Hand-over note, after a visit to a city library that lends books in its park.

They want a self-driving outdoor lending robot. It patrols the paths, stops when someone waves or touches it, and lends and takes back books at a screen. We would build 60 a year.

**Load.** 36 books, 20 kg in all, each in its own locked place. Books measure up to 240 × 170 × 45 mm and carry ISO 15693 tags. Children and wheelchair users must reach every book, so between 500 and 1,300 mm above the ground. Pushing or prying with 150 N in an open place must not free the neighbouring books.

**Site.** Paved paths with ramps of 1 in 8, taken at 1.3 m/s. Gates are 950 mm clear, and it must turn round on a 1.5 m path. It needs 80 mm of ground clearance. Its night shelter takes 1,300 mm in length and 1,700 mm in height. Light rain, IP64, −15 to 45 °C, six hours between charges.

**Dock.** The shelter already has two sprung charging contacts, 110 mm apart and 238 mm above the ground. Each presses with 20 N.

**Handling.** At most 180 kg empty, as staff must be able to push a dead one home. On level ground it must not fall over when somebody pushes its top with 200 N.

**Money.** Build cost should stay under €16,000. The maker builds library shelving and tag readers. No single tool may cost more than €20,000, and four fitters assemble the robots in small batches.

The designer's answer:

**What the park asks of the wheels**

I size everything at the brief's limit: 180 kg empty plus 20 kg of books, so 490 N a wheel on four wheels. A ramp of 1 in 8 takes 243 N, and rolling at 2% takes 39 N more. On 150 mm tyre radius that is 282 × 0.15 = 42 N m in all. Two driven wheels would need 21 N m each, four need 10.6 N m. I drive all four, each with a direct hub motor of 12 N m rated and 35 N m peak. At 95 rpm it gives 1.5 m/s.

**Turning a tall cabinet on paving**

Skid steering is cheapest. With 540 mm wheelbase and 616 mm track, a turn on the spot at a friction of 0.8 needs 392 N × sin 41° × 0.15 m = 39 N m a wheel. That is over the motor's peak, and the cabinet would shudder. So each wheel steers ±45°; 41° is enough to turn on the spot.

The steering axis passes through the tyre's middle. Scrubbing a standing tyre takes roughly 0.8 × 490 N × 27 mm = 11 N m. A 9 N m servo through 17 and 51 teeth gives 27 N m before losses, and I rate the axis at 25.

**36 books within reach**

A slot is 66 mm clear on a 68 mm pitch. All on one side, two tiers of 18 would be 1,224 mm long and leave no room for the screen in a 1,300 mm shelter. Four tiers of nine would end at 578 + 4 × 336 = 1,922 mm. I put two tiers of nine on each side, back to back. Books then stand between 593 and 1,182 mm above the ground, and the aisle between the banks takes the tag reader and wiring. The screen column stands in a recess at the front.

**A wheel corner that drops out whole**

The axle is overhung from a milled aluminium carrier, which slides ±15 mm on two 16 mm hardened rods. Its bushes lie 111 mm apart, so the wheel's 490 N × 66 mm puts about 146 N on each. With a side force of half the wheel load at full droop, the rods see (32 + 78) / 2 = 55 N m each at the crown, or about 140 MPa.

The spring, 4.5 mm wire with ten coils, gives 17.5 N/mm and carries 315 N at mid travel. The kingpin turns in two 32005 X taper roller bearings. Their pressure centres lie about 33 mm apart, so the same side force loads the lower one with about 245 N × 410 mm / 33 mm = 3.0 kN, little against its static rating of over 30 kN. The kingpin is hollow, so the 8 mm motor cable runs down its middle and on through a slack loop into the axle.

Axles, rims, covers and kingpins are turned, and the gears are hobbed. Each wheel has a spring-applied 32 N m brake.

**Frame and low weight**

The frame is welded from 30 × 30 × 1.5 steel tube, with two bent S355 axle beams. Four fitters can jig and weld it without special tooling. The 13 kg battery and the electronics box lie low, on a plate over the bottom crossmembers. A 200 N push at 1,500 mm makes 300 N m. Even at my estimated 140 kg, the weight resists with 1,373 N × 0.308 m = 423 N m sideways, and 1,373 N × 0.27 m = 371 N m lengthwise. Lengthwise that leaves little once the springs lean, so two steel plates of 380 × 170 × 15 mm, 7.6 kg each, hang between the crossmembers, screwed from below to the plate that carries the battery.

**Locks that stay shut**

Each clear door has a solenoid bolt that drops 4 mm into it. The bolts hang from a bar across the tier, and 150 N upward from an open slot bends that bar. A plain 46 × 8 aluminium flat, 636 mm long, would rise 5.9 mm and free the neighbours. With a 4 × 20 rib it rises 0.7 mm, so the bar is an extruded tee. Sill and shelf are aluminium too, so both pivots of a door move together with temperature.

A tier is built and tested on the bench between two cheeks, then slid between the bulkheads. Its 5 kg of books bends the shelf's front flange to about 11 MPa.

**Where tooling pays**

At 60 robots there are 2,160 doors a year, which earn an injection mould. Tyres and wheel caps, 240 of each, get small moulds, and the head's dome is blown. Body-sized moulds would break the tooling limit. Chassis covers, cabinet wall and roof are therefore 3 mm ASA sheet, laser cut and bent hot, and one flat piece serves as either side cover. Only the skirt and deck cover are vacuum formed. The column's shaped parts are printed, filled and painted, which costs labour but no tools.

**Power, wiring and stopping**

A 48 V, 30 Ah battery holds 1,440 Wh, or 7.2 hours at an average of 200 W. Sealed cable entries lead out of the box. One trunk climbs the mast to the computers and head, and one bus serves the four tier boards. Two stop buttons and two rubber safety edges open the contactor and cut the brakes' feed, so that their springs clamp.

Motors, brakes, bearings, dampers, servos, locks, computers and sensors are bought.

**Assembly and service**

The order is frame, wheel corners, belly plate with electronics, ballast, deck, mast, skirt and deck cover, book rack, cabinet, column and head. The lidar towers, battery, chassis covers and wheel caps go on last, because they come off for service. The battery slides out behind the tail cover. A locked rear hatch reaches the wires that draw each bolt by hand.

**Check against the brief**

- Gate 950 mm: met; 730 mm with wheels straight, 861 mm over the tyres at 45°.
- Shelter: met; 1,152 mm long and 1,500 mm high.
- Turning on 1.5 m: met; the bumper corners sweep about 1.24 m.
- Clearance 80 mm: met; the guide rods' screws are lowest, at 106 mm, and 91 mm at full bump.
- Speed and ramp: met on rated torque, 10.6 of 12 N m.
- Books, payload and reach: met; 36 slots, with 243 mm of height and about 60 mm of width clear past an open door.
- Tags: an ISO 15693 reader with one antenna a tier; reading between metal shelves is to be tested.
- Pushing or prying at 150 N: missed. Pushed sideways, a 2 mm acrylic divider would bend 150 × 253³ / (48 × 3,000 × 150) = 112 mm, so it slips from its 1.7 mm of groove or breaks, and bares the next book. Dividers must be stiffer and held along top and back, in a material that lets tags be read. Prying upward is to be tested: the bar rises 0.7 mm and the shelf's front, with the doors on it, sinks about 2 mm, against 4 mm of bolt.
- 180 kg empty: to be weighed. I estimate 140 kg, but adding up the assemblies gives nearer 160 kg, both before 15 kg of ballast. The heavier sum makes 175 kg; what scanners, stiffer dividers and housings add comes off the ballast.
- Push of 200 N: to be tested. At 140 kg it would be 371 against 300 N m lengthwise, and the springs' lean takes part of that margin; the mast's joints need the same test. With ballast, 175 kg give 1,717 N × 0.27 m = 464 N m if both axles share them evenly, which is to be weighed.
- Pushing a dead one home: to be tested. A small standby battery lifts the brakes for about 25 minutes. On a 1 in 8 ramp the robot pulls with 243 N, books included, so the key switch only arms a hand grip, which clamps the brakes when let go. The grip comes with the robot, on a 1.5 m lead, and plugs into that battery through the tail cover; its two contacts in series carry the brakes' 2.4 A. If the robot dies in a turn, unpowered steering gears could hold the wheels turned, so I buy servos that 3 N m turn back. With the tyre's scrub that is 11 + 3 × 3 = 20 N m, or 133 N by hand at the tyre's edge.
- Six hours: to be tested. The battery lasts that long up to an average of 240 W; much driving, ballast, scanners and its heater at −15 °C eat into the margin over 200 W. The average is to be worked out for their route; above 240 W it needs a larger battery.
- −15 to 45 °C: to be tested, once the sealed electronics box's heat and the battery's output in the cold are worked out.
- IP64: met by design for motors, steering, battery, electronics box and sensors, still to be tested. Missed for book slots, column and head, which only shed rain; the tier boards are still to be varnished, the tag antennas are potted. Computers, screen, locks, tag and card readers, the column's cameras, router and receiver need IP64 housings, whose sizes are to be worked out; those of the computers must shed their heat at 45 °C without a fan. Sealing 36 doors would be dear: is shelter from light rain enough for the books?
- Dock: contacts are at 110 and 238 mm. Ride height shifts up to 4.5 mm with weight, and a 12 mm high contact forgives 6 mm. Tight, so to be tested. The springs' 2 × 20 N can't push the robot away, as its brakes hold 4 × 32 / 0.15 = 853 N.
- Stopping for a wave or a touch: missed. Only the front and rear bumpers feel a touch; the sides rely on range sensors and cameras. Four brakes slow 200 kg at 4.3 m/s², so the 24 mm edge alone covers 0.4 m/s at most. The sensors must slow the robot first. None of them acts on the stop circuit, so safety-rated laser scanners on two opposite corners must, for anyone within arm's reach on any side and, the way it drives, within its stopping distance downhill. A larger safety controller, as the present one has no free inputs, may narrow their fields only at a crawl that it measures itself, for the dock and for gate posts 110 mm away; the scanners' place and price are to be worked out.
- €16,000: not costed. Sheet covers, few moulds and shared pieces serve it; the painted prints, scanners and IP64 housings work against it. A priced parts list must settle it before release.
- €20,000 a tool: not shown; the moulds for doors, tyres and caps and the forming tools for dome, skirt and deck cover need quotes.

One more trade-off is mine: changing a lock or a tier board means lifting off column and cabinet.

The model below lacks the scanners, the larger safety controller, the stiffer dividers and the IP64 housings, which hold up its release.

design.py (build123d, millimetres) builds the pieces and their assembly, and ends with product, the parts list, where each made piece names the folder of its shop programs. Its other words: bodies: what moves as one, the first standing still; joins: how the copies of a body hold; joints: a tree, each at 0 in the pose drawn; stops: copies that meet at the end of a range; couples: gears, screws, belts and cables; rolls: how it runs on the floor; springs: their two ends; cables: drawn only; order: each copy with the way it comes from, and how far; show: about six seconds of the product at work; along: threaded on before the wire is fixed; carries: the load of its use; yearly: how many are made in a year; spec: the ratings, loads, sizes and flows of such a product; drives: what moves each axis; tools: tool points with their payload; tolerances: datums, sizes and fits that matter, by piece. Part 1 of 6:

FILE: design.py
"""Outdoor library robot: four steered, sprung hub-motor wheels under a cabinet of 36 locked book slots."""

import functools
import math
from collections import namedtuple

from build123d import *


# ---------------------------------------------------------------- stock and fits
THIN, SHEET, RACK_T, BEAM_T, PLATE, THICK = 1.52, 1.9, 2.28, 2.66, 3.04, 9.53
BEND_R = {THIN: 1.6, SHEET: 2, RACK_T: 2.4, BEAM_T: 4}
SKIN, BOND = 3, 0.1  # plastic covers and their glue line
LEAD_IN, PRESS, HUB_PRESS, SLIP = 0.5, 0.01, 0.02, 0.04  # bearing seats: k6 on shafts, K7 in the steering housing, N7 in the wheel
CORD, CORD_SEAT, CORD_GROOVE = 1.5, 1.15, 2.4  # O-rings: cord, depth and width of its groove
FOAM_SQUEEZE, WASHER_T = 1 / 3, 1.2
PITCH = {3: 0.5, 4: 0.7, 5: 0.8, 6: 1, 8: 1.25, 10: 1}
CLEAR = {3: 3.4, 4: 4.5, 5: 5.5, 6: 6.6, 8: 9}
TAPPING_D, TAPPING_PILOT, TAPPING_CLEAR = 4.2, 3.3, 4.8
RIVET_NUT_D, CLINCH_HOLE = 9, {3: 4.2, 4: 5.4, 5: 6.4}
UP, DOWN, FORE, AFT, LEFT, RIGHT = (0, 0, 1), (0, 0, -1), (1, 0, 0), (-1, 0, 0), (0, 1, 0), (0, -1, 0)
SIDES = (-1, 1)
ON_BASE, UNDER_TOP = (Align.CENTER, Align.CENTER, Align.MIN), (Align.CENTER, Align.CENTER, Align.MAX)

# ---------------------------------------------------------------- axes
WHEELBASE, TRACK, AXLE_Z = 540, 616, 150
STEER, TRAVEL = 45, 15  # 41 degrees turn it on the spot

# ---------------------------------------------------------------- wheel; its z points outward along the axle
TYRE_W, TYRE_SHOULDER, TYRE_GRIP = 72, 22, 4
TYRE_HOLES, TYRE_HOLE_ROWS = 24, ((124, 14), (137, 6))  # radius, diameter
TREAD_GROOVES, TREAD_W, TREAD_DEPTH, TREAD_RIB = 48, 4, 4, 12
RIM_D, RIM_BORE, RIM_W, RIM_SCREWS, RIM_SCREW_R = 208, 188, 60, 8, 99.5
FLANGE_D, FLANGE_FACE, FLANGE_RING, SPIGOT_FACE = 216, 33.5, 37, 27.5
HUB_BOSS_D, BEARING_FACE, SEAL_FACE, SPIGOT_LIP, LIP_BORE = 64, 18, 39, 24.5, 180
CIRCLIP_T, CIRCLIP_GROOVE, CIRCLIP_FACE = 1.75, (49.5, 1.85), 13.5  # DIN 472 for a 47 bore
OUTER_BEARING, INNER_BEARING, SEAL = (20, 42, 12), (25, 47, 12), (30, 42, 6)  # 6004, 6005, lip seal
AXLE_D, AXLE_COLLAR, AXLE_BORE, AXLE_END, END_FLOAT, LEAD_HOLE, LEAD_Z = 30, 34, 12, 94, 0.5, 8, -10
STATOR_D, STACK, AIR_GAP, STATOR_HUB, MAGNET_W = 171, 24, 0.5, 5, 26
BRAKE_D, BRAKE_FACE, BRAKE_GAP, BRAKE_CLEAR, BRAKE_DISC, BRAKE_SCREW_R = 120, 20.5, 0.2, 1, (112, 3), 38
BRAKE_HUB_D, BRAKE_SPLINE_D, BRAKE_TEETH, BRAKE_TOOTH_W, BRAKE_PLAY = 86, 92, 12, 8, 0.1
MOTOR_CABLE_D, CABLE_SEAL_D, CABLE_SEAL_L = 8, 12.8, 16
KEY_W, KEY_H, KEY_DEPTH, HUB_KEY_DEPTH, AXLE_KEY, AXLE_KEY_Z, GEAR_KEY = 8, 7, 4, 3.3, 25, (2.5, -64.5), 14  # DIN 6885
NUT_THREAD, NUT_PITCH, NUT_D, NUT_H, RELIEF_D, RELIEF_W = 25, 1.5, 38, 9, 22.6, 4  # KMK 5
CAP_D, CAP_TOP, CAP_WALL, CAP_SCREW_R, CAP_SEAT = 188, 57, 2.5, 27, 2.5

# ---------------------------------------------------------------- fork and steering; +y points inboard
ROD_D, ROD_X, ROD_Y, ROD_SOCKET, ROD_BOSS_D, ROD_BOSS, ROD_PRESS = 16, 58, 66, 35, 30, 22, 0.04
BUSH_D, BUSH_L, BUSH_FLANGE = 22, 20, (28, 3)  # flanged, in the size of ISO 2795
CARRIER_L, CARRIER_W, CARRIER_Z, CARRIER_H, SADDLE_L, SADDLE_Z = 148, 36, 133, 125, 84, 187
CARRIER_R, WINDOW_D, WINDOW_X, WINDOW_Z = 10, 22, 29, 168
BUFFER_T, BUMP_T, STOP_WASHER = 3, 6, (24, 2)
CROWN_Z, CROWN_T, CROWN_R, CROWN_EAR, CROWN_RECESS = 325, 19, 39, 16, 2
CABLE_SLOT, CABLE_SLOT_L, CABLE_TURN, CABLE_BUSH_L, CROWN_SCREW_R = 14, 74, 26, 20, 24
SPRING_D, SPRING_WIRE, SPRING_COILS, SPRING_FREE, SPRING_SEAT = 33, 4.5, 10, 152, 4  # 18 N/mm
DAMPER_D, DAMPER_ROD = 22, 10
KING_BEARING, KING_CUP, KING_SEAL = (25, 47, 15), 11.5, (40, 47, 4)  # taper roller 32005 X, sealing ring
KING_FLANGE_D, KING_FLANGE_T, KING_BORE, KING_SHOULDER, KING_SPIGOT = 66, 9, 14, 30, 20  # the shoulder clears the cage of a 32005 X
LOWER_BEARING_Z, UPPER_BEARING_Z = 358, 384
GEAR_HOLE_D, GEAR_HOLE_R = 12, 26
MODULE, GEAR_TEETH, PINION_TEETH, BACKLASH, GEAR_W, GEAR_HUB, PINION_W, PINION_BORE = 1.5, 51, 17, 0.12, 13, 2, 16, 10
HOUSING_W, HOUSING_Y, HOUSING_R, HOUSING_BOSS, HOUSING_STEP = 96, (-47, 90), 8, 62, 391
GEAR_ROOM, PINION_ROOM, GROOVE_OUT, BEAM_Z = 82, 62, 2.7, 428
HOUSING_SCREWS = [(s * 39, y) for s in SIDES for y in (-37, 80)]
DOWEL, DOWEL_SPOTS, GEAR_LID_SCREWS = (5, 16), [(s * 40, 66) for s in SIDES], [(s * 25, 84) for s in SIDES]
SERVO_D, SERVO_H, SERVO_PILOT, SERVO_SCREW_R, SERVO_PLUG_Z, SERVO_RING = 64, 62, 30, 25, 16, 57
CARRIER_TOP, CROWN_TOP = CARRIER_Z + CARRIER_H, CROWN_Z + CROWN_T
ROD_Z, KING_Z = CARRIER_Z - BUSH_FLANGE[1] - TRAVEL - BUFFER_T, CROWN_TOP - CROWN_RECESS
ROD_BOSS_Z, DAMPER_L, HOUSING_TOP = CROWN_Z - ROD_BOSS, CROWN_Z - BUMP_T - TRAVEL - SADDLE_Z, BEAM_Z - PLATE
GEAR_Z = UPPER_BEARING_Z + KING_BEARING[2]
KING_NUT_Z, PINION_Y = GEAR_Z + GEAR_HUB + GEAR_W, MODULE * (GEAR_TEETH + PINION_TEETH) / 2
PINION_Z, SPRING_L, BEAM_TOP = GEAR_Z + 1, CROWN_Z - SADDLE_Z - SPRING_SEAT, BEAM_Z + BEAM_T

# ---------------------------------------------------------------- frame
TUBE, TUBE_WALL, TUBE_R, VENT_D = 30, 1.5, 3, 4
FRAME_X, FRAME_Z, RAIL_Y, DECK_Z = (-462, 480), 147, 145, 492
BEAM_W, BEAM_L, BEAM_FLANGE, BEAM_WAIST, GROMMET_HOLE = 110, 710, 45, (244, 30), 25
GUARD_T, GUARD_Y, GUARD_BEND, GUARD_SCREW_Y, GUARD_SCREW_Z = 2, (200, 342), 12, (230, 312), 403
GUARD_LINE = ((BEAM_W / 2, 415), (BEAM_W / 2, 372), (120, 362), (166, 270), (166, 222))  # distance from the axle, height
TIE_SCREW_Y, BUMPER_Y, BEARER_L, BEARER_X = 60, 100, 640, (-388, 208)
RACK_SCREW_Y, DECK_SCREW_Y, MAST_BEARER_X, MAST_SCREW_Y = (-245, -85, 85, 245), 300, (343, 433), 100
TIE_X = (FRAME_X[0] + TUBE / 2, -10, FRAME_X[1] - TUBE / 2)
LOW_RAIL_Z, TOP_RAIL_Z, DECK_TOP = FRAME_Z + TUBE / 2, DECK_Z - 1.5 * TUBE, DECK_Z + PLATE
BELLY_Z, BELLY_W, DECK_INSET = FRAME_Z + TUBE, 256, 5
BELLY_TOP = BELLY_Z + SHEET
BALLAST, BALLAST_SCREWS = (380, 170, 15), (170, 70)
DECK_GROMMETS, DECK_GROMMET_HOLE, CABINET_CABLE_D = ((-116, -45), (-160, 20)), 16, 5
POST_SPOTS = [(x, s * y) for x, y in ((-465, 150), (-200, 300), (50, 300), (300, 230)) for s in SIDES]
HUB_X, HUB_SIZE, TRUNK_HOLE = (482, -450), (44, 170, 26), 56
MOTOR_SOCKET, MOTOR_SOCKET_SPOT = (28, 36, 46), (177, 235)
PANEL_X, PANEL_Y, PANEL_W, PANEL_H, PANEL_FLANGE = -505, 176, 80, 185, 30
PANEL_SCREWS = [(PANEL_X + 19, PANEL_Y + s * 26) for s in SIDES]
MAIN_SWITCH, RELEASE_SWITCH = (56, 40), (30, 34)  # diameter, depth
MAIN_SWITCH_Z, RELEASE_SWITCH_Z, SWITCH_REACH, RELEASE_BATTERY, RELEASE_BATTERY_Z = 340, 390, 24, (80, 72, 38), 446
GRIP_SOCKET_D, GRIP_SOCKET = 14, (26, -26)  # from the middle of the release battery's face

# ---------------------------------------------------------------- battery and electronics box
BATTERY, BATTERY_X, BATTERY_SCREWS = (340, 228, 165), -232, (130, 35)
DRAWER_L, DRAWER_H, DRAWER_SCREWS, TERMINALS = 392, 55, (183, 95), (14, 110, 36)
GUIDE, GUIDE_WALL, GUIDE_SCREW_X, HOOK_D, HOOK_NECK, HOOK_T = (392, 25, 45), 2, 120, 18, 11, 2
BOX, BOX_X, MOUNT_H, MOUNT_SPOTS = (400, 236, 125), 230, 15, [(a * 184, b * 100) for a in SIDES for b in SIDES]
GASKET_FREE, GASKET_W, LID_H, LID_GAP, LID_NUT_D, LID_SCREW_X, LID_SCREW_Z = 6, 7, 26, 4, 6, (-150, 0, 150), 112
ENTRY, ENTRY_X, ENTRY_Z, ENTRY_PITCH = (140, 40), -110, 78, 19
DRIVER, CONVERTER, CONTROLLER, FUSE_BLOCK = (150, 97, 32), (110, 70, 36), (110, 70, 26), (116, 40, 28)
CONTACTOR, SAFETY_CONTROLLER, CHARGE_RELAY, UNIT_INSET, SOCKET_H = (44, 50, 40), (45, 92, 36), (44, 30, 30), 8, 4
BOX_UNITS = {"Wheel driver": [(95, -52), (95, 52)], "Converter": [(-115, -62)], "Chassis controller": [(-115, 62)],
             "Fuse block": [(-115, 0)], "Contactor": [(-20, -55)], "Safety controller": [(-20, 55)], "Charge relay": [(-20, -10)]}
BOX_Z, DRAWER_Z = BELLY_TOP + MOUNT_H, BELLY_TOP + GUIDE[2]

# ---------------------------------------------------------------- chassis covers
HALF_W, SKIN_Z, SKIN_TOP = 360, 215, 495
End = namedtuple("End", "way apex bow sweep corner seam")  # bow and corner are radii, sweep is half the bow's angle
NOSE, TAIL = End(1, 560, 1300, 10, 155, 363), End(-1, 538, 2000, 7.5, 108, 408)
SEAM, ARCH_R, ARCH_Z = 0.8, 162, 178
BAND_Z, BAND_T, BAND_R, NOSE_BAND_END, TAIL_BAND_END = 430, 1.5, 45, 63, -346
LAMP, LAMP_Y, LAMP_Z = (95, 26), 129, 459
GRILLE_SLOTS, GRILLE_PITCH, GRILLE_SLOT, HORN = 9, 11, (4, 36), (110, 44)
NOTCH_W, NOTCH_TOP, NOTCH_R = 344, 250, 22
SONAR, SONAR_EYE, SONAR_PITCH, SONAR_X, SONAR_Z, END_SONAR_Z = (52, 26), 18, 25, 85, 252, 280
NOSE_SONAR_TURN, TAIL_SONAR_TURN = 58, 45
PORT_D, PORT_THREAD, PORT_Z = 48, 36, 451
SOCKET_THREAD, SOCKET_FLAP, SOCKET_Y, SOCKET_Z = 30, (64, 50), -205, 395
CLEAT, CLEAT_HOLE, SIDE_CLEAT_X, NOSE_CLEAT_X = (16, 30, 28), 18, (-340, 300), 374
COVER_RIB_X, COVER_RIB_L = 70, 210
NOSE_CLEAT_TURN, TAIL_CLEAT_TURN, PLUG_D = 15, 72, 10
DOCK_X, DOCK_L, DOCK_H, DOCK_Z, DOCK_WALL, CONTACT, CONTACT_Y = 526, 186, 36, 238, 4, (60, 12, 6), 55
LUG_SLOT, LUG_T, LUG_REACH, LUG_H = (23, 11), 1, 8, 12
SKIRT_Z, SKIRT_TOP, SKIRT_TAPER, SKIRT_EDGE, WELL_R = 144, 219, 20, 12, 165
BUMPER_Z, BUMPER_H, BUMPER_FLAT, BUMPER_R, BUMPER_SWEEP, BUMPER_TIP = 168, 34, 216, 450, 17, 8
BUMPER_POST, BUMPER_POST_HOLE, BUMPER_TUBE, EDGE_DEPTH, EDGE_LIP, EDGE_BARB, EDGE_LEAD_HOLE = (14, 3.5, 66), 18, (15, 30), 24, 2, 0.8, 6
RING_Z, RING_TOP, RING_WALL, RING_PROUD, RING_DRAFT, RING_R = 496, 540, 3.1, 2, 3, 14
COLLAR_X, COLLAR_W, COLLAR_TOP, COLLAR_LEAN, COLLAR_FOOT_R, COLLAR_TOP_R, COLLAR_BACK_R = 500, 320, 632, 6, 65, 20, 8
STANDOFF_H = RING_TOP - RING_WALL - DECK_TOP
DECK_OPENINGS, OPENING_R = ((-425, 234, 270), (322, 458, 105)), 8  # for rack and mast: back, front, half width
TOWER_X, TOWER_Y, TOWER_D, TOWER_H, TOWER_CAP, TOWER_SPINE, TOWER_SCREW_R = 458, 263, 90, 148, 22, 22, 36
DOME_LIDAR, RING_LIDAR, DOME_SEAT, RING_SEAT = (54, 34), (62, 56), 48, 60  # diameter, height
LIDAR_SCREW_X, LIDAR_HOLE, TOWER_FLOOR = 18, 14, 5

# ---------------------------------------------------------------- cabinet
CAB_X, CAB_HALF_W, CAB_REAR_R, CAB_FRONT_R, CAB_TOP, SLOPE = (-505, 352), 330, 90, 122, 1282, 56
NICHE_X, NICHE_HALF_W, NICHE_R = 240, 150, 100
WINDOW_MID, WINDOW_W, WINDOW_H, WINDOW_DROP, TIER_Z = -90, 618, 301, 3, (578, 914)
FOOT_SEAL, FOOT_SEAL_PROUD = (5, 3), 0.5  # width, free height
HATCH_W, HATCH_Z, HATCH_LAP, HATCH_STRIP = 380, (695, 1252), 24, (20, 12)
HATCH_LOCK_Y, HATCH_LOCK_Z, CAM, CAM_SQUARE = -140, 1000, (45, 19, 3), 8
REAR_STOP_TURN, REAR_STOP_Z = 120, 1100  # on the rear left corner
CAB_Z, COL_Z, SLOPE_X = RING_TOP + FOOT_SEAL[1] * (1 - FOAM_SQUEEZE), RING_TOP + BOND, CAB_X[1] - CAB_FRONT_R
HATCH_SCREW_Y, HATCH_SCREW_Z = HATCH_W / 2 - HATCH_LAP / 2, (HATCH_Z[0] + 40, sum(HATCH_Z) / 2, HATCH_Z[1] - 40)
REAR_CORNER = (CAB_X[0] + CAB_REAR_R, CAB_HALF_W - CAB_REAR_R)
RACK_HALF_L, BULKHEAD_HALF_W, BULKHEAD_FOOT, BULKHEAD_FLANGE, ROOF_SCREW_Y = 319.5, 324, 262, 38, 220
READER, READER_Z, TIER_Y = (120, 150, 30), 935, CAB_HALF_W - 2.5

# A tier's origin is the middle of its front, over the drip rail; +y points into the cabinet.
SLOTS, SLOT_PITCH, TIER_DEPTH, SHELF_Z, SHELF_FLANGE, SLOT_TOP = 9, 68, 235, 15, 21, 268
DIVIDER_T, DIVIDER_Y, DIVIDER_TABS, TAB_L, TAB_H = 2, 3.5, (33, 185), 12, 2.5
DIVIDER_ROOM = 0.8  # in the lock bar's groove, for the acrylic to grow when it is warm
SILL_Y, SILL, SILL_TOP, SILL_SCREW_X, SILL_SCREW_Z = 5, (12, 7.5), 9, (-280, 0, 280), 5
BAR_Y, BAR, BAR_GROOVE, BAR_SCREW_Y, SHELF_SCREW_Y, SHELF_SCREW_Z = 5.5, (46, 8), 2.4, (18, 44), (30, 46, 205), 3
BAR_RIB, BAR_RIB_Y, BAR_RIB_R, BAR_EDGE_R, SHELF_LIP = (4, 20), 32, 1.5, 0.5, 26
BACK_SCREW_Y, BACK_SCREW_Z, CHEEK_Y, GUIDE_SLOT = 249, (110, 230), (8, 56, 238, 258), 8.5
STRIP_T, STRIP_H = 2, 33
DOOR_T, DOOR_GAP, PIVOT_Y, PIVOT_GAP, PIVOT_D, PIVOT_HOLE, PIVOT_L, PIVOT_TIP = 3.5, 1.2, 11, 4.5, 6, 6.3, 7, 1.2
DOOR_RIB, DOOR_EAR, OVERTRAVEL = (2.1, 10.5), 6, 0.8
DOOR_STOP, DOOR_STOP_X = (3, 1.2), 8  # width and height of the rib beside the pivots
SPRING_NOTCH, STRIKE_X, STRIKE_W, STRIKE_H, STRIKE_WALL, RAMP, RAMP_L = (5, 7.3), 47, 13, 5.5, 2.2, 30, 9
DOOR_COIL, DOOR_WIRE, DOOR_MAGNET, REED_X, REED_Y, REED_H = 7.5, 0.7, (4, 2), 32, 16, 12
PULL_D, PULL_Y, PULL_PITCH, PULL_Z, PULL_FERRULE = 2, 165, 10, 300, 4  # release wires
BOLT_D, BOLT_Y, BOLT_STROKE, BOLT_BITE, LOCK_D, LOCK_H, LOCK_THREAD = 5, 17, 5.5, 4, 16, 30, 10
BOARD, BOARD_Y, BOARD_SCREW_X, BOARD_SCREW_Y, BOARD_STAND = (604, 48, 1.6), 64, [-286 + 2 * SLOT_PITCH * k for k in range(5)], 46, 6
LOCK_PLUG_Y, BUS_PLUG_X, BUS_PLUG_Y, ANTENNA, ANTENNA_Z, ANTENNA_LAP = 46, (-26, -2), 62, (560, 190, 6), 125, 18
BOOKS = {"Brown book": (46, 170, 240), "White book": (44, 150, 225), "Yellow book": (36, 150, 232), "Red book": (34, 148, 225)}
BOOK_ROWS = ("Brown White Brown Red Red Yellow Yellow Red White", "Yellow Yellow Brown Brown White White Brown Brown White")
BOOK_Y = 27
DIVIDER_X = [(k - SLOTS / 2) * SLOT_PITCH for k in range(SLOTS + 1)]
PIVOT_X = [x + DIVIDER_T / 2 + PIVOT_GAP for x in DIVIDER_X[:-1]]
DOOR_W, BAR_TOP = SLOT_PITCH - DIVIDER_T - PIVOT_GAP - DOOR_GAP, SLOT_TOP + BAR[1]
BOARD_Z = BAR_TOP + BOARD_STAND
# An open door's stop rib lies against the front edge of its divider, so that the next door's ear swings past it.
DOOR_SWING = int(90 + math.degrees(math.acos((DOOR_T / 2 + DOOR_STOP[1]) / math.hypot(PIVOT_GAP, PIVOT_Y - DIVIDER_Y)) - math.atan2(PIVOT_Y - DIVIDER_Y, PIVOT_GAP)))

# ---------------------------------------------------------------- column and head
HEAD_X, COL_BACK, COL_HALF_W, COL_BACK_R, COL_EDGE_R, COL_BROW_R = 388, 252, 147, 100, 35, 60
COL_FRONT, COL_LEAN, COL_TOP, COL_PITCH = (518, 1111), 4.7, (445, 1223), 13  # a point on each face, and its slope
FASCIA_Z, FASCIA_DEPTH, YOKE_Z, YOKE_REAR_Z, YOKE_FRONT_Z, LAP = 703, 52, 1088, 1185, 1150, 12
SCREEN, SCREEN_Z, BEZEL, BEZEL_PROUD, SCREEN_BODY = (190, 300), 900, (216, 328), 7, (202, 312, 16)
SCREEN_SCREWS, SCREEN_EAR_Z, SCREEN_EAR_T = [(a * 106, b * 125) for a in SIDES for b in SIDES], -12, 1.5
SCREEN_GASKET_FREE, FASCIA_SCREWS, PEG, PEG_BLOCK, PEG_Y = 3, [(562, s * 60) for s in SIDES], (7, 6), (15, 16, 10), 80
VENT, VENTS, VENT_PITCH, VENT_Z = (80, 5), 6, 11, 1140
LIP_ROWS = ((703, 58, 143), (718, 58, 143), (728, 45, 136), (748, 32, 124))  # height, reach, half width
FOOT_PEG = (12, 16)
VISOR, VISOR_W, VISOR_TIP_W, DEPTH_CAMERA = ((500, 1184), (547, 1134), (547, 1127), (517, 1099)), 184, 140, (112, 17, 22)
FACE_CAMERA_D, FACE_CAMERA_Z = 11, 1072
WAIST_X, WAIST_LEDGE, WAIST_R = 524, 22, 22
FITTING_X, BUTTON_Z, BUTTON_D, BUTTON_NUT, SPEAKER_Z, CARD_READER, CARD_X, CARD_Z = 390, 990, 22, 26, 1060, (64, 55), 412, 858
SHOULDER_X, SHOULDER_Z, SHOULDER_TOP, SHOULDER_FALL, SHOULDER_ARCH = 405, 1145, 1209, 9, 110
SHOULDER_BASE, SHOULDER_CREST, PAN_FOOT, PAN_H = (75, 305), (42, 262), (48, 252), 23  # half width, reach
SHOULDER_CAMERA_Y, SHOULDER_CAMERA_D, SHOULDER_SCREWS = 205, 20, [(s * 33, 205) for s in SIDES]
NECK_D, NECK_BORE, NECK_Z, NECK_TOP, NECK_SCREW_R, NECK_FLARE, FLOOR_T = 105, 76, 1208, 1279, 45, 10, 4
HEAD_D, HEAD_TOP, HEAD_SEAM, CROWN_ARC, FLANK_ARC, CHIN_ARC, CUP_FOOT_D = 300, 1500, 1315, 190, 95, 130, 112
HEAD_PLATE_D, HEAD_PLATE_Z, HEAD_POST_R, GNSS, ROUTER = 200, 1330, 80, (60, 70, 26), (56, 84, 24)
LUG, LUG_R, LUG_SCREW_R, CUP_RIM = (28, 16), (102, 132), 111, 5
HEAD_UNITS = {"Satellite receiver": (-50, 0), "Router": (48, 0)}
MAST_Y, MAST_WALL, MAST_FOOT, MAST_HEAD = 65, 2, (120, 230), (110, 176)
COMPUTER, COMPUTER_Z, VESA, COMPUTER_PLATE_Z = (150, 120, 46), (700, 930), 75, (610, 1020)
MAST_TOP = NECK_Z - FLOOR_T


# ================================================================ features that many pieces share
Bore = namedtuple("Bore", "at along d depth tap blind", defaults=(False, False))


def sin(degrees):
    return math.sin(math.radians(degrees))


def cos(degrees):
    return math.cos(math.radians(degrees))


def tan(degrees):
    return math.tan(math.radians(degrees))


def circle_of(radius, count, start=0):
    return [(radius * cos(start + 360 * k / count), radius * sin(start + 360 * k / count)) for k in range(count)]


def corners_of(x, y):
    return [(a * x, b * y) for a in SIDES for b in SIDES]


def outline(*points, on=Plane.XY):
    """A polygon; a third number rounds that corner."""
    spots, corners = [Vector(*p[:2]) for p in points], []
    for k, (spot, point) in enumerate(zip(spots, points)):
        if len(point) == 2:
            corners.append([spot])
            continue
        back, ahead = ((other - spot).normalized() for other in (spots[k - 1], spots[(k + 1) % len(spots)]))
        half, radius = back.get_angle(ahead) / 2, point[2]
        corners.append([spot + back * radius / tan(half), spot + (back + ahead).normalized() * radius * (1 / sin(half) - 1), spot + ahead * radius / tan(half)])
    edges = [Edge.make_three_point_arc(*c) for c in corners if len(c) > 1]
    edges += [Edge.make_line(a[-1], b[0]) for a, b in zip(corners, corners[1:] + corners) if (a[-1] - b[0]).length > 1e-6]
    face = Face(Wire(edges))
    return on * (face if face.normal_at().Z > 0 else -face)


def span(x, y, z):
    """The block between two values on each axis."""
    return Solid.make_box(abs(x[1] - x[0]), abs(y[1] - y[0]), abs(z[1] - z[0]), Plane((min(x), min(y), min(z))))


def stand(origin, normal):
    """A plane that faces along a level direction, with its y upward."""
    return Plane(origin, x_dir=Vector(UP).cross(Vector(normal)), z_dir=normal)


def section(outside, inside=None):
    """Half the section of a round piece from its outer and inner lines, both (radius, z) from below."""
    inside = inside or [(0, outside[0][1]), (0, outside[-1][1])]
    return outline(*outside, *inside[::-1], on=Plane.XZ)


def shaft(d, z0, z1, edge=LEAD_IN):
    return [(d / 2 - edge, z0), (d / 2, z0 + edge), (d / 2, z1 - edge), (d / 2 - edge, z1)]


def hollow(d, z0, z1, edge=LEAD_IN):
    return [(d / 2 + edge, z0), (d / 2, z0 + edge), (d / 2, z1 - edge), (d / 2 + edge, z1)]


def drill(holes):
    """Cuts drilled holes. A blind one ends in the drill's point, three pitches under its thread."""
    tools = []
    for hole in holes:
        steps = [(0, -2), (hole.d / 2, -2), (hole.d / 2, hole.depth)]
        if hole.tap and hole.blind:
            core = (hole.d - PITCH[hole.d]) / 2
            steps += [(core, hole.depth), (core, hole.depth + 3 * PITCH[hole.d])]
        steps.append((0, steps[-1][1] + hole.blind * steps[-1][0] / tan(59)))
        tools.append(Plane(hole.at, z_dir=hole.along) * Solid.revolve(outline(*steps, on=Plane.XZ), 360, Axis.Z))
    add(tools, mode=Mode.SUBTRACT)


def flange(edge, outward, width, height, t, way=1):
    """A square bend with its leg. edge: the middle of the outer corner, on the underside of the sheet."""
    r, base = BEND_R[t], 0 if way > 0 else t
    with BuildPart() as part:
        with BuildSketch(Plane(Vector(edge) + Vector(0, 0, base), x_dir=outward, z_dir=Vector(outward).cross(Vector(0, 0, way)))):
            with Locations((-r - t, r + t)):
                Circle(r + t)
                Circle(r, mode=Mode.SUBTRACT)
            Rectangle(r + t, r + t, align=(Align.MAX, Align.MIN), mode=Mode.INTERSECT)
            with Locations((0, r + t)):
                Rectangle(t, height - r - t, align=(Align.MAX, Align.MIN))
        extrude(amount=width / 2, both=True)
    return part.part


def tube(length, holes, wall=TUBE_WALL):
    """Square tube along x."""
    with BuildPart() as part:
        with BuildSketch(Plane.YZ):
            RectangleRounded(TUBE, TUBE, TUBE_R)
            RectangleRounded(TUBE - 2 * wall, TUBE - 2 * wall, TUBE_R - wall, mode=Mode.SUBTRACT)
        extrude(amount=length / 2, both=True)
        if holes:
            drill(holes)
    return part.part


def make_ring(bore, outside, height, edge=0.0):
    with BuildPart() as part:
        Cylinder(outside / 2, height, align=ON_BASE)
        Hole(bore / 2)
        if edge:
            chamfer(part.edges().filter_by(GeomType.CIRCLE), edge)
    return part.part


def gear_outline(teeth):
    """Involute teeth of 20 degrees; one points along +x."""
    pitch = MODULE * teeth / 2
    base, tip, root = pitch * cos(20), pitch + MODULE, pitch - 1.25 * MODULE
    start = max(base, root + 0.3 * MODULE)

    def involute(radius):
        angle = math.acos(min(base / radius, 1))
        return math.tan(angle) - angle

    def half_tooth(radius):
        return math.degrees((math.pi * MODULE / 2 - BACKLASH) / (2 * pitch) + involute(pitch) - involute(radius))

    def spot(radius, angle):
        return (radius * cos(angle), radius * sin(angle))

    radii, step = [start + (tip - start) * k / 4 for k in range(5)], 360 / teeth
    foot = half_tooth(start) + math.degrees(0.2 * MODULE / root)
    edges = []
    for mid in (k * step for k in range(teeth)):
        rising, falling = ([spot(r, mid + side * half_tooth(r)) for r in radii] for side in SIDES)
        edges += [Edge.make_line(spot(root, mid - foot), rising[0]), Edge.make_spline([Vector(p) for p in rising]),
                  Edge.make_three_point_arc(rising[-1], spot(tip, mid), falling[-1]), Edge.make_spline([Vector(p) for p in falling[::-1]]),
                  Edge.make_line(falling[0], spot(root, mid + foot)),
                  Edge.make_three_point_arc(spot(root, mid + foot), spot(root, mid + step / 2), spot(root, mid + step - foot))]
    return Face(Wire(edges))


def facing(centre, radius, turn, z):
    """The upright plane that touches a rolled wall at that angle."""
    return stand((centre[0] + radius * cos(turn), centre[1] + radius * sin(turn), z), (cos(turn), sin(turn), 0))


def square_cut(shape, centre, radius, turn, reach=(0.75, 1.05)):
    """A cut through a rolled wall with its sides square to the sheet; shape lies on the plane that touches the wall."""
    def stretched(edge, k):
        count = 1 if edge.geom_type == GeomType.LINE else 12
        points = [Vector(p.X * k, p.Y) for p in edge.positions([i / count for i in range(count + 1)])]
        return Edge.make_line(*points) if count == 1 else Edge.make_spline(points, parameters=list(range(count + 1)))
    return Solid.make_loft([facing(centre, k * radius, turn, 0) * Wire([stretched(e, k) for e in shape.edges()]) for k in reach], ruled=True)


# ================================================================ standard parts
def make_cap_screw(d, length):
    """ISO 4762."""
    head, key = {3: (5.5, 2.5), 4: (7, 3), 5: (8.5, 4), 6: (10, 5)}[d]
    with BuildPart() as part:
        revolve(section([(0.4 * d, -length), (d / 2, 0.1 * d - length), (d / 2, 0), (head / 2, 0), (head / 2, 0.9 * d), (head / 2 - 0.1 * d, d)]), Axis.Z)
        with BuildSketch(Plane.XY.offset(d)):
            RegularPolygon(key / 2, 6, major_radius=False)
        extrude(amount=-0.55 * d, mode=Mode.SUBTRACT)
    return part.part


def make_button_screw(d, length):
    """ISO 7380."""
    head, height, key = 1.9 * d if d < 6 else 1.75 * d, 0.55 * d, {3: 2, 4: 2.5, 5: 3, 6: 4, 8: 5}[d]
    with BuildPart() as part:
        revolve(section([(0.4 * d, -length), (d / 2, 0.1 * d - length), (d / 2, 0), (head / 2, 0), (head / 2, 0.15 * height),
                         (0.4 * head, 0.65 * height), (0.22 * head, height)]), Axis.Z)
        with BuildSketch(Plane.XY.offset(height)):
            RegularPolygon(key / 2, 6, major_radius=False)
        extrude(amount=-0.6 * height, mode=Mode.SUBTRACT)
    return part.part


def make_tapping_screw(length, d=TAPPING_D):
    with BuildPart() as part:
        revolve(section([(0.1 * d, -length), (d / 2, 0.8 * d - length), (d / 2, 0), (0.95 * d, 0), (0.95 * d, 0.48 * d), (0.62 * d, 0.83 * d)]), Axis.Z)
        with BuildSketch(Plane.XY.offset(0.83 * d)):
            Rectangle(d, 0.2 * d)
            Rectangle(0.2 * d, d)
        extrude(amount=-0.4 * d, mode=Mode.SUBTRACT)
    return part.part


def make_washer_screw(screw, washer):
    """A screw with a captive washer of that diameter; z = 0 is the washer's underside."""
    with BuildPart() as part:
        Cylinder(washer / 2, WASHER_T, align=ON_BASE)
        with Locations((0, 0, WASHER_T)):
            add(screw)
    return part.part


def make_nut(d, flats, height):
    with BuildPart() as part:
        with BuildSketch():
            RegularPolygon(flats / 2, 6, major_radius=False)
            Circle(d / 2, mode=Mode.SUBTRACT)
        extrude(amount=height)
    return part.part


def make_lock_nut():
    with BuildPart() as part:
        add(make_ring(NUT_THREAD, NUT_D, NUT_H, LEAD_IN))
        with PolarLocations(NUT_D / 2, 4):
            Box(4, 5, 3 * NUT_H, mode=Mode.SUBTRACT)
    return part.part


def make_clinch_nut(d):
    with BuildPart() as part:
        outside, height = {3: (6.3, 1.5), 4: (7.9, 2), 5: (8.7, 2)}[d]
        Cylinder(outside / 2, height, align=ON_BASE)
        Cylinder(CLINCH_HOLE[d] / 2, 0.9, align=UNDER_TOP)
        Hole(d / 2)
    return part.part


def make_rivet_nut():
    """M6, flush head, as set in the tube's wall."""
    with BuildPart() as part:
        Cylinder(RIVET_NUT_D / 2, 13, align=UNDER_TOP)
        Hole(3)
    return part.part


def make_lid_nut():
    """M4 rivet nut with a closed end; its head fills the gap to the lid."""
    with BuildPart() as part:
        revolve(section([(LID_NUT_D / 2, -14), (LID_NUT_D / 2, 0), (4.5, 0), (4.5, LID_GAP)], [(0, -14), (0, -11), (2, -11), (2, LID_GAP)]), Axis.Z)
    return part.part


def make_dowel():
    """ISO 2338."""
    with BuildPart() as part:
        revolve(section(shaft(DOWEL[0], 0, DOWEL[1])), Axis.Z)
    return part.part


def make_o_ring(bore):
    with BuildPart() as part:
        Torus((bore + CORD) / 2, CORD / 2)
    return part.part


def make_standoff(d, flats, height, stud):
    """Hexagon spacer with a stud below and a thread above."""
    with BuildPart() as part:
        with BuildSketch():
            RegularPolygon(flats / 2, 6, major_radius=False)
        extrude(amount=height)
        Cylinder(d / 2, stud, align=UNDER_TOP)
        drill([Bore((0, 0, height), DOWN, d, min(height - 1, 12))])
    return part.part


def make_inner_ring(bearing):
    """Each ball bearing is sealed on both sides; balls and seals aren't drawn"""
    bore, outside, width = bearing
    return make_ring(bore, bore + 0.32 * (outside - bore), width, 0.3)


def make_outer_ring(bearing):
    bore, outside, width = bearing
    return make_ring(bore + 0.32 * (outside - bore) + 0.1, outside, width, 0.3)


def make_taper_cone():
    """With its rollers and cage; z = 0 is its back face"""
    bore, outside, width = KING_BEARING
    with BuildPart() as part:
        rollers = [(outside / 2 - 2.5, width - KING_CUP), (outside / 2 - 5.5, width)]
        revolve(section([(18, 0), (18, width - KING_CUP), *rollers], hollow(bore, 0, width, 0.3)), Axis.Z)
    return part.part


def make_taper_cup():
    _, outside, width = KING_BEARING
    with BuildPart() as part:
        revolve(section(shaft(outside, width - KING_CUP, width, 0.3), [(outside / 2 - 2.46, width - KING_CUP), (outside / 2 - 5.46, width)]), Axis.Z)
    return part.part


def make_circlip():
    """As it lies in its groove."""
    r = CIRCLIP_GROOVE[0] / 2
    with BuildPart() as part:
        with BuildSketch():
            Circle(r)
            with Locations((0.8, 0)):
                Circle(r - 3.6, mode=Mode.SUBTRACT)
            Rectangle(r, 12, align=(Align.MIN, Align.CENTER), mode=Mode.SUBTRACT)
            with PolarLocations(r - 4, 2, -22, 88):
                Circle(2.6)
                Circle(1.25, mode=Mode.SUBTRACT)
        extrude(amount=CIRCLIP_T)
    return part.part


def make_flanged_bush():
    """z = 0 is the back of its flange."""
    (d, t), outside = BUSH_FLANGE, BUSH_D + ROD_PRESS
    with BuildPart() as part:
        revolve(section([*shaft(outside, t - BUSH_L, 0)[:2], (outside / 2, 0), (d / 2, 0), (d / 2, t)], hollow(ROD_D + 2 * SLIP, t - BUSH_L, t, 0.3)), Axis.Z)
    return part.part


def make_key(length, round_ends=True):
    with BuildPart() as part:
        with BuildSketch():
            (SlotOverall if round_ends else Rectangle)(length, KEY_W)
        extrude(amount=KEY_H)
    return part.part


def make_grommet(hole, bore):
    """Snaps into a plate; z = 0 is the plate's underside."""
    with BuildPart() as part:
        r = hole / 2 + 0.2
        revolve(section([(r, -0.8), (r + 0.6, 0), (r, 0), (r, PLATE), (r + 2, PLATE), (r + 2, PLATE + 2)], hollow(bore, -0.8, PLATE + 2)), Axis.Z)
    return part.part


def make_ribbed_bush(bore, hole, ribs, length, collar=0):
    """Rubber, with three ribs that are squeezed in a hole; z = 0 is the hole's mouth."""
    r, pitch = hole / 2, length / 3
    teeth = [p for k in range(3) for p in ((r, (k - 3) * pitch), (ribs / 2, (k - 2.5) * pitch), (ribs / 2, (k - 2.2) * pitch))]
    rim = [(r + collar, 0), (r + collar, 1.5)] if collar else []
    with BuildPart() as part:
        revolve(section([*teeth, (r, 0), *rim], [(bore / 2, -length), (bore / 2, 1.5 if collar else 0)]), Axis.Z)
    return part.part


# ================================================================ hub motor and wheel
def make_tyre():
    """Airless: two rings of holes give the spring, grooves on both shoulders the grip."""
    w, seat = TYRE_W / 2, FLANGE_D / 2 + 0.5
    half = [((RIM_D - TYRE_GRIP) / 2, RIM_W / 2), (seat, RIM_W / 2), (seat + 0.5, w), (AXLE_Z, w, TYRE_SHOULDER)]
    floor, rib = AXLE_Z - TREAD_DEPTH, TREAD_RIB / 2
    groove = [(floor, rib), (floor - 1, w - 16), (floor - 6, w - 4), (floor - 6, w + 1), (AXLE_Z + 1, w + 1), (AXLE_Z + 1, rib)]
    with BuildPart() as part:
        revolve(outline(*half, *[(p[0], -p[1], *p[2:]) for p in half[::-1]], on=Plane.XZ), Axis.Z)
        with BuildSketch():
            for row, (radius, d) in enumerate(TYRE_HOLE_ROWS):
                with PolarLocations(radius, TYRE_HOLES, row * 180 / TYRE_HOLES):
                    Circle(d / 2)
        extrude(amount=TYRE_W, both=True, mode=Mode.SUBTRACT)
        cutters = [Solid.extrude(outline(*[(r, s * z) for r, z in groove], on=Plane.XZ.offset(-TREAD_W / 2)), (0, -TREAD_W, 0)) for s in SIDES]
        add([Rot(0, 0, (k + 0.5) * 360 / TREAD_GROOVES) * c for k in range(TREAD_GROOVES) for c in cutters], mode=Mode.SUBTRACT)
    return part.part


RIM_SPOTS = circle_of(RIM_SCREW_R, RIM_SCREWS, 180 / RIM_SCREWS)
RIM_OUTSIDE, RIM_RECESS = shaft(RIM_D, -RIM_W / 2, RIM_W / 2), [(RIM_BORE / 2 + 2, RIM_W / 2 - CORD_SEAT), (RIM_BORE / 2 + 2, RIM_W / 2)]
RIM_INSIDE = [(r, -z) for r, z in RIM_RECESS[::-1]] + hollow(RIM_BORE, CORD_SEAT - RIM_W / 2, RIM_W / 2 - CORD_SEAT, 0.2) + RIM_RECESS
RIM_HOLES = [Bore((x, y, s * RIM_W / 2), (0, 0, -s), 4, 11, tap=True, blind=True) for s in SIDES for x, y in RIM_SPOTS]


def make_rim():
    """Knurled under the tyre; each face has a recess for an O-ring."""
    with BuildPart() as part:
        revolve(section(RIM_OUTSIDE, RIM_INSIDE), Axis.Z)
        drill(RIM_HOLES)
    return part.part


def cover_outside(face, top):
    """Bearing boss, spigot and flange of a motor cover, from inside the motor outward."""
    boss, spigot, r = HUB_BOSS_D / 2, (RIM_BORE - SLIP) / 2, FLANGE_D / 2
    return [(boss - LEAD_IN, face), (boss, face + LEAD_IN), (boss, SPIGOT_LIP), (spigot - LEAD_IN, SPIGOT_LIP), (spigot, SPIGOT_LIP + LEAD_IN),
            (spigot, RIM_W / 2), (r, RIM_W / 2), (r, top - LEAD_IN), (r - LEAD_IN, top)]


def cover_recess():
    """Leaves the spigot standing as a lip round the web."""
    return outline((HUB_BOSS_D / 2, SPIGOT_LIP), (LIP_BORE / 2, SPIGOT_LIP), (LIP_BORE / 2, SPIGOT_FACE), (HUB_BOSS_D / 2, SPIGOT_FACE), on=Plane.XZ)


def bearing_seat(bearing, face):
    r = (bearing[1] - HUB_PRESS) / 2
    return [(r + LEAD_IN, face), (r, face + LEAD_IN), (r, BEARING_FACE + bearing[2])]


OUTER_COVER_OUTSIDE = cover_outside(BEARING_FACE, FLANGE_RING)
OUTER_COVER_POCKET = bearing_seat(OUTER_BEARING, BEARING_FACE) + [(17, RIM_W / 2), (17, RIM_W / 2 + 1), (0, RIM_W / 2 + 1)]
OUTER_COVER_DISH = [(0, FLANGE_FACE), (FLANGE_D / 2 - 4.5, FLANGE_FACE), (FLANGE_D / 2 - 3.5, FLANGE_RING)]
CAP_SPOTS, BRAKE_SPOTS = circle_of(CAP_SCREW_R, 3, 100), circle_of(BRAKE_SCREW_R, 4, 55)
COVER_SCREW_HOLES = [Bore((x, y, FLANGE_FACE), DOWN, CLEAR[4], FLANGE_FACE - RIM_W / 2) for x, y in RIM_SPOTS]
OUTER_COVER_HOLES = COVER_SCREW_HOLES + [Bore((x, y, FLANGE_FACE), DOWN, 3, 9, tap=True, blind=True) for x, y in CAP_SPOTS]
OUTER_COVER_HOLES += [Bore((x, y, FLANGE_FACE), DOWN, CLEAR[4], FLANGE_FACE - SPIGOT_FACE) for x, y in BRAKE_SPOTS]
INNER_COVER_OUTSIDE = cover_outside(CIRCLIP_FACE, FLANGE_FACE) + [(26, FLANGE_FACE), (26, SEAL_FACE - LEAD_IN), (26 - LEAD_IN, SEAL_FACE)]
INNER_COVER_INSIDE = bearing_seat(INNER_BEARING, CIRCLIP_FACE) + [(SEAL[1] / 2, RIM_W / 2), (SEAL[1] / 2, SEAL_FACE - LEAD_IN), (SEAL[1] / 2 + LEAD_IN, SEAL_FACE)]


def make_outer_cover():
    with BuildPart() as part:
        revolve(section(OUTER_COVER_OUTSIDE, OUTER_COVER_POCKET + OUTER_COVER_DISH), Axis.Z)
        revolve(cover_recess(), Axis.Z, mode=Mode.SUBTRACT)
        drill(OUTER_COVER_HOLES)
    return part.part


def make_inner_cover():
    """Its bearing, between shoulder and circlip, locates the wheel both ways; the outer bearing floats on the axle."""
    with BuildPart() as part:
        revolve(section(INNER_COVER_OUTSIDE, INNER_COVER_INSIDE), Axis.Z)
        revolve(cover_recess(), Axis.Z, mode=Mode.SUBTRACT)
        with Locations((0, 0, BEARING_FACE)):
            Cylinder(CIRCLIP_GROOVE[0] / 2, CIRCLIP_GROOVE[1], align=UNDER_TOP, mode=Mode.SUBTRACT)
        drill(COVER_SCREW_HOLES)
    return part.part


def nut_end(shoulder, end):
    """Relief and M25 x 1.5 thread for a lock nut that bears at the shoulder."""
    way, r = math.copysign(1, end - shoulder), NUT_THREAD / 2
    return [(r - SLIP / 2, shoulder - way * RELIEF_W), (RELIEF_D / 2, shoulder - way * RELIEF_W), (RELIEF_D / 2, shoulder), (r, shoulder), (r, end - way), (r - 1, end)]


CARRIER_NEAR, CARRIER_FAR = ROD_Y - CARRIER_W / 2, ROD_Y + CARRIER_W / 2
AXLE_TIP, FLOATING_SEAT = BEARING_FACE + OUTER_BEARING[2] - LEAD_IN, OUTER_BEARING[0] - SLIP / 2
AXLE_OUTSIDE = nut_end(1 - CARRIER_FAR, -AXLE_END)[::-1] + [
    ((INNER_BEARING[0] - SLIP) / 2, -RIM_W / 2 - 2), ((INNER_BEARING[0] + PRESS) / 2, -RIM_W / 2 - 1), ((INNER_BEARING[0] + PRESS) / 2, -BEARING_FACE),
    (AXLE_D / 2, -BEARING_FACE), (AXLE_D / 2, 1 - BEARING_FACE), (AXLE_COLLAR / 2, 3 - BEARING_FACE), (AXLE_COLLAR / 2, -STATOR_HUB), (AXLE_D / 2, -STATOR_HUB),
    (AXLE_D / 2, BEARING_FACE - 1.5), (AXLE_D / 2 - LEAD_IN, BEARING_FACE - 1), (13, BEARING_FACE - 1), (13, BEARING_FACE - END_FLOAT),
    (FLOATING_SEAT / 2, BEARING_FACE - END_FLOAT), (FLOATING_SEAT / 2, AXLE_TIP - LEAD_IN), (OUTER_BEARING[0] / 2 - LEAD_IN, AXLE_TIP)]
AXLE_BORE_END = LEAD_Z + 6
AXLE_HOLES = [Bore((0, -AXLE_COLLAR / 2, LEAD_Z), LEFT, LEAD_HOLE, AXLE_COLLAR / 2 - 2)]


def axle_keyways():
    """The floors of the keyways for stator and brake, and for the carrier."""
    return [stand((0, d / 2 - KEY_DEPTH, z), LEFT) for d, z in zip((AXLE_D, INNER_BEARING[0]), AXLE_KEY_Z)]


def make_axle():
    """Stands still; the motor's leads come in through its bore. Stator and brake are stacked against its collar."""
    with BuildPart() as part:
        revolve(section(AXLE_OUTSIDE), Axis.Z)
        drill([Bore((0, 0, -AXLE_END), UP, AXLE_BORE, AXLE_END + AXLE_BORE_END, blind=True), *AXLE_HOLES])
        with BuildSketch(*axle_keyways()):
            SlotOverall(AXLE_KEY, KEY_W, rotation=90)
        extrude(amount=KEY_H, mode=Mode.SUBTRACT)
    return part.part


SLEEVE_L = CARRIER_NEAR - RIM_W / 2
SLEEVE_OUTSIDE, SLEEVE_INSIDE = shaft(SEAL[0], 0, SLEEVE_L), hollow(INNER_BEARING[0] + 0.06, 0, SLEEVE_L, 0.3)


def make_seal_sleeve():
    """Clamps the inner bearing; the seal's lip runs on it."""
    with BuildPart() as part:
        revolve(section(SLEEVE_OUTSIDE, SLEEVE_INSIDE), Axis.Z)
    return part.part


def keyway(bore, width=KEY_W, depth=HUB_KEY_DEPTH, turn=90):
    return Rot(0, 0, turn) * span((0, bore / 2 + depth), (-width / 2, width / 2), (-100, 100))


def make_stator():
    """36 wound slots on a keyed spider."""
    r, h = STATOR_D / 2, STACK / 2
    half = [((AXLE_D + SLIP) / 2, STATOR_HUB), (24, STATOR_HUB), (24, 2), (62, 2), (62, h + 7, 3), (r - 3, h + 7, 3), (r - 3, h), (r, h)]
    with BuildPart() as part:
        revolve(outline(*half, *[(p[0], -p[1], *p[2:]) for p in half[::-1]], on=Plane.XZ), Axis.Z)
        with PolarLocations(43, 6, 30):
            Cylinder(11, STACK, mode=Mode.SUBTRACT)
        with PolarLocations(r, 36):
            Box(4, 2.5, STACK + 1, mode=Mode.SUBTRACT)
        add(keyway(AXLE_D), mode=Mode.SUBTRACT)
    return part.part


def make_brake_coil():
    """Spring-applied: the springs clamp the disc between pressure plate and counter plate, and spacers set the air gap. All are drawn in one with the coil body"""
    boss, hub, rim = HUB_BOSS_D / 2 + BRAKE_CLEAR, BRAKE_SPLINE_D / 2 + BRAKE_CLEAR, BRAKE_DISC[0] / 2 + LEAD_IN
    floor, counter, top = BEARING_FACE - BRAKE_CLEAR, BRAKE_FACE + BRAKE_DISC[1] + BRAKE_GAP, SPIGOT_FACE - BRAKE_CLEAR
    room = [(boss, floor), (boss, BRAKE_FACE), (rim, BRAKE_FACE), (rim, counter), (hub, counter), (hub, top)]
    with BuildPart() as part:
        revolve(section(shaft(BRAKE_D, STATOR_HUB, top, 1), hollow(AXLE_D + SLIP, STATOR_HUB, floor) + room), Axis.Z)
        add(keyway(AXLE_D), mode=Mode.SUBTRACT)
    return part.part


def brake_spline(play=0.0):
    with BuildSketch() as sketch:
        Circle((BRAKE_HUB_D + play) / 2)
        with PolarLocations(BRAKE_HUB_D / 2, BRAKE_TEETH):
            Rectangle(BRAKE_SPLINE_D - BRAKE_HUB_D + play, BRAKE_TOOTH_W + play)
    return sketch.sketch


def make_brake_disc():
    """Lined on both faces; it floats on the hub's teeth, so that no thrust reaches the wheel."""
    with BuildPart() as part:
        with BuildSketch(Plane.XY.offset(BRAKE_FACE + BRAKE_GAP / 2)):
            Circle(BRAKE_DISC[0] / 2)
            add(brake_spline(BRAKE_PLAY), mode=Mode.SUBTRACT)
        extrude(amount=BRAKE_DISC[1])
    return part.part

BRAKE_HUB_L = SPIGOT_FACE - BRAKE_FACE - BRAKE_CLEAR
BRAKE_THREADS = [Bore((x, y, SPIGOT_FACE), DOWN, 4, BRAKE_HUB_L, tap=True) for x, y in BRAKE_SPOTS]


def make_brake_hub():
    """Centred on the outer cover's boss."""
    with BuildPart() as part:
        with BuildSketch(Plane.XY.offset(SPIGOT_FACE)):
            add(brake_spline())
            Circle((HUB_BOSS_D + 2 * BRAKE_PLAY) / 2, mode=Mode.SUBTRACT)
        extrude(amount=-BRAKE_HUB_L)
        chamfer(part.faces().sort_by(Axis.Z)[0].outer_wire().edges(), LEAD_IN)
        drill(BRAKE_THREADS)
    return part.part


ENCODER_D, ENCODER_H = HUB_BOSS_D + 12, 6


def make_encoder_head():
    """Stands on the stator's spider and reads the ring's edge."""
    with BuildPart() as part:
        with Locations((ENCODER_D / 2 + 0.8, 0, -2)):
            Box(18, 16, SPIGOT_FACE - 4, align=(Align.MIN, Align.CENTER, Align.MAX))
    return part.part


def cap_dome(wall):
    r = CAP_D / 2 - wall
    with BuildPart() as part:
        with BuildSketch(Plane.XZ):
            with BuildLine():
                Polyline((0, CAP_TOP - wall), (0, FLANGE_FACE), (r, FLANGE_FACE), (r - 0.3, FLANGE_RING + 6 - wall))
                SagittaArc((r - 0.3, FLANGE_RING + 6 - wall), (0, CAP_TOP - wall), -3.5)
            make_face()
            fillet(vertices().group_by(Axis.Y)[1], 7 - wall)
        revolve(axis=Axis.Z)
    return part.part


def cap_counterbores():
    return [Pos(x, y, FLANGE_FACE + CAP_SEAT) * Solid.make_cone(3.1, 3.4, CAP_TOP - FLANGE_FACE) for x, y in CAP_SPOTS]


def make_wheel_cap():
    with BuildPart() as room:
        add(cap_dome(CAP_WALL))
        with Locations(*[(x, y, FLANGE_FACE) for x, y in CAP_SPOTS]):
            Cone(4.7, 5.1, CAP_TOP - FLANGE_FACE, align=ON_BASE, mode=Mode.SUBTRACT)
    with BuildPart() as part:
        add(cap_dome(0))
        add([room.part, *cap_counterbores()], mode=Mode.SUBTRACT)
        drill([Bore((x, y, FLANGE_FACE), UP, CLEAR[3], 2 * CAP_SEAT) for x, y in CAP_SPOTS])
    return part.part


# ================================================================ fork, spring and steering
DAMPER_THREAD = Bore((0, ROD_Y, SADDLE_Z), DOWN, 8, 14, tap=True, blind=True)


def carrier_outline():
    """Seen from the wheel: a post round each rod, and the spring's saddle between them."""
    half = [(CARRIER_L / 2, CARRIER_Z), (CARRIER_L / 2, CARRIER_TOP), (SADDLE_L / 2, CARRIER_TOP), (SADDLE_L / 2, SADDLE_Z, CARRIER_R)]
    return outline(*half, *[(-p[0], *p[1:]) for p in half[::-1]], on=Plane.XZ.offset(-CARRIER_NEAR))


def make_carrier():
    """Holds the keyed axle and rides on the two rods, on bushes far enough apart that the overhung wheel doesn't cock it."""
    axle = Pos(0, 0, AXLE_Z) * Rot(-90, 0, 0)
    with BuildPart() as part:
        extrude(carrier_outline(), CARRIER_W, dir=LEFT)
        for x in (-ROD_X, ROD_X):
            add(Pos(x, ROD_Y) * Solid.revolve(section(hollow(BUSH_D, CARRIER_Z, CARRIER_TOP)), 360, Axis.Z), mode=Mode.SUBTRACT)
        add(axle * Solid.revolve(section(hollow(INNER_BEARING[0], CARRIER_NEAR, CARRIER_FAR + 1)), 360, Axis.Z), mode=Mode.SUBTRACT)
        add(axle * keyway(INNER_BEARING[0], turn=-90), mode=Mode.SUBTRACT)
        drill([DAMPER_THREAD, *(Bore((s * WINDOW_X, CARRIER_FAR, WINDOW_Z), RIGHT, WINDOW_D, CARRIER_W) for s in SIDES)])
    return part.part


ROD_L = ROD_BOSS_Z + ROD_SOCKET - ROD_Z
ROD_OUTSIDE = shaft(ROD_D, 0, ROD_L, 0.8)
ROD_HOLES = [Bore((0, 0, 0), UP, 8, 18, tap=True, blind=True), Bore((0, 0, ROD_L), DOWN, 8, 18, tap=True, blind=True)]


def make_guide_rod():
    with BuildPart() as part:
        revolve(section(ROD_OUTSIDE), Axis.Z)
        drill(ROD_HOLES)
    return part.part


CROWN_SPOTS = circle_of(CROWN_SCREW_R, 4, 45 - CABLE_TURN)
CROWN_BORE, CROWN_BORE_DEPTH, DAMPER_HOLE = 11, 6, 8.5


def crown_outline():
    """A disc for the kingpin, joined by tangents to an ear at each rod."""
    lean = math.degrees(math.atan2(ROD_Y, ROD_X) - math.acos((CROWN_R - CROWN_EAR) / math.hypot(ROD_X, ROD_Y)))
    disc, ear = (CROWN_R * cos(lean), CROWN_R * sin(lean)), (ROD_X + CROWN_EAR * cos(lean), ROD_Y + CROWN_EAR * sin(lean))
    with BuildSketch(Plane.XY.offset(CROWN_Z)) as sketch:
        with BuildLine():
            RadiusArc((0, -CROWN_R), disc, -CROWN_R)
            Line(disc, ear)
            RadiusArc(ear, (ROD_X, ROD_Y + CROWN_EAR), -CROWN_EAR)
            Line((ROD_X, ROD_Y + CROWN_EAR), (0, ROD_Y + CROWN_EAR))
            mirror(about=Plane.YZ)
        make_face()
    return sketch.sketch.face()


def cable_slot():
    w = CABLE_SLOT / 2
    return Rot(0, 0, 90 - CABLE_TURN) * outline(*[(x, y, w - 0.5) for x, y in ((-w, -w), (CABLE_SLOT_L, -w), (CABLE_SLOT_L, w), (-w, w))], on=Plane.XY.offset(CROWN_Z))


def make_crown():
    """Reaches over the tyre from the kingpin to the rods, which are pressed into its bosses. At the bump stop the tyre is still 10 below it."""
    with BuildPart() as part:
        extrude(crown_outline(), CROWN_T, dir=UP)
        with Locations(*[(s * ROD_X, ROD_Y, ROD_BOSS_Z) for s in SIDES]):
            Cylinder(ROD_BOSS_D / 2, ROD_BOSS, align=ON_BASE)
        extrude(cable_slot(), CROWN_T, mode=Mode.SUBTRACT)
        drill([Bore((0, 0, CROWN_TOP), DOWN, KING_FLANGE_D + 0.1, CROWN_RECESS), Bore((0, ROD_Y, CROWN_Z), UP, DAMPER_HOLE, CROWN_T)])
        drill([Bore((x, y, CROWN_Z), UP, d, depth) for x, y in CROWN_SPOTS for d, depth in ((CLEAR[6], CROWN_T), (CROWN_BORE, CROWN_BORE_DEPTH))])
        drill([Bore((s * ROD_X, ROD_Y, ROD_BOSS_Z), UP, d, depth) for s in SIDES for d, depth in ((CLEAR[8], ROD_BOSS + CROWN_T), (ROD_D - ROD_PRESS, ROD_SOCKET))])
        with Locations(*[(s * ROD_X, ROD_Y, ROD_BOSS_Z) for s in SIDES]):
            Cone(ROD_D / 2 + LEAD_IN, ROD_D / 2 - LEAD_IN, 2 * LEAD_IN, align=ON_BASE, mode=Mode.SUBTRACT)
    return part.part


def make_suspension_spring():
    """At its fitted length; the coils are drawn as a tube"""
    return make_ring(SPRING_D - 2 * SPRING_WIRE, SPRING_D, SPRING_L)


def make_damper_body():
    """Its stud screws into the carrier; the spring stands on its flange."""
    bore, floor = DAMPER_ROD / 2 + 0.05, DAMPER_L - 50
    with BuildPart() as part:
        revolve(section([(4, -12), (4, 0), (SPRING_D / 2 + 1, 0), (SPRING_D / 2 + 1, SPRING_SEAT), (DAMPER_D / 2, SPRING_SEAT), (DAMPER_D / 2, DAMPER_L)],
                        [(0, -12), (0, floor), (bore, floor), (bore, DAMPER_L)]), Axis.Z)
    return part.part


def make_damper_rod():
    """z = 0 is the crown's underside."""
    with BuildPart() as part:
        revolve(section([(DAMPER_ROD / 2, -BUMP_T - 3 * TRAVEL), (DAMPER_ROD / 2, 0), (4, 0), (4, CROWN_T + 11)]), Axis.Z)
    return part.part


KING_TOP, KING_THREAD_END, KING_KEY_Z = BEAM_Z + 4, KING_NUT_Z + NUT_H, (GEAR_Z + KING_NUT_Z) / 2
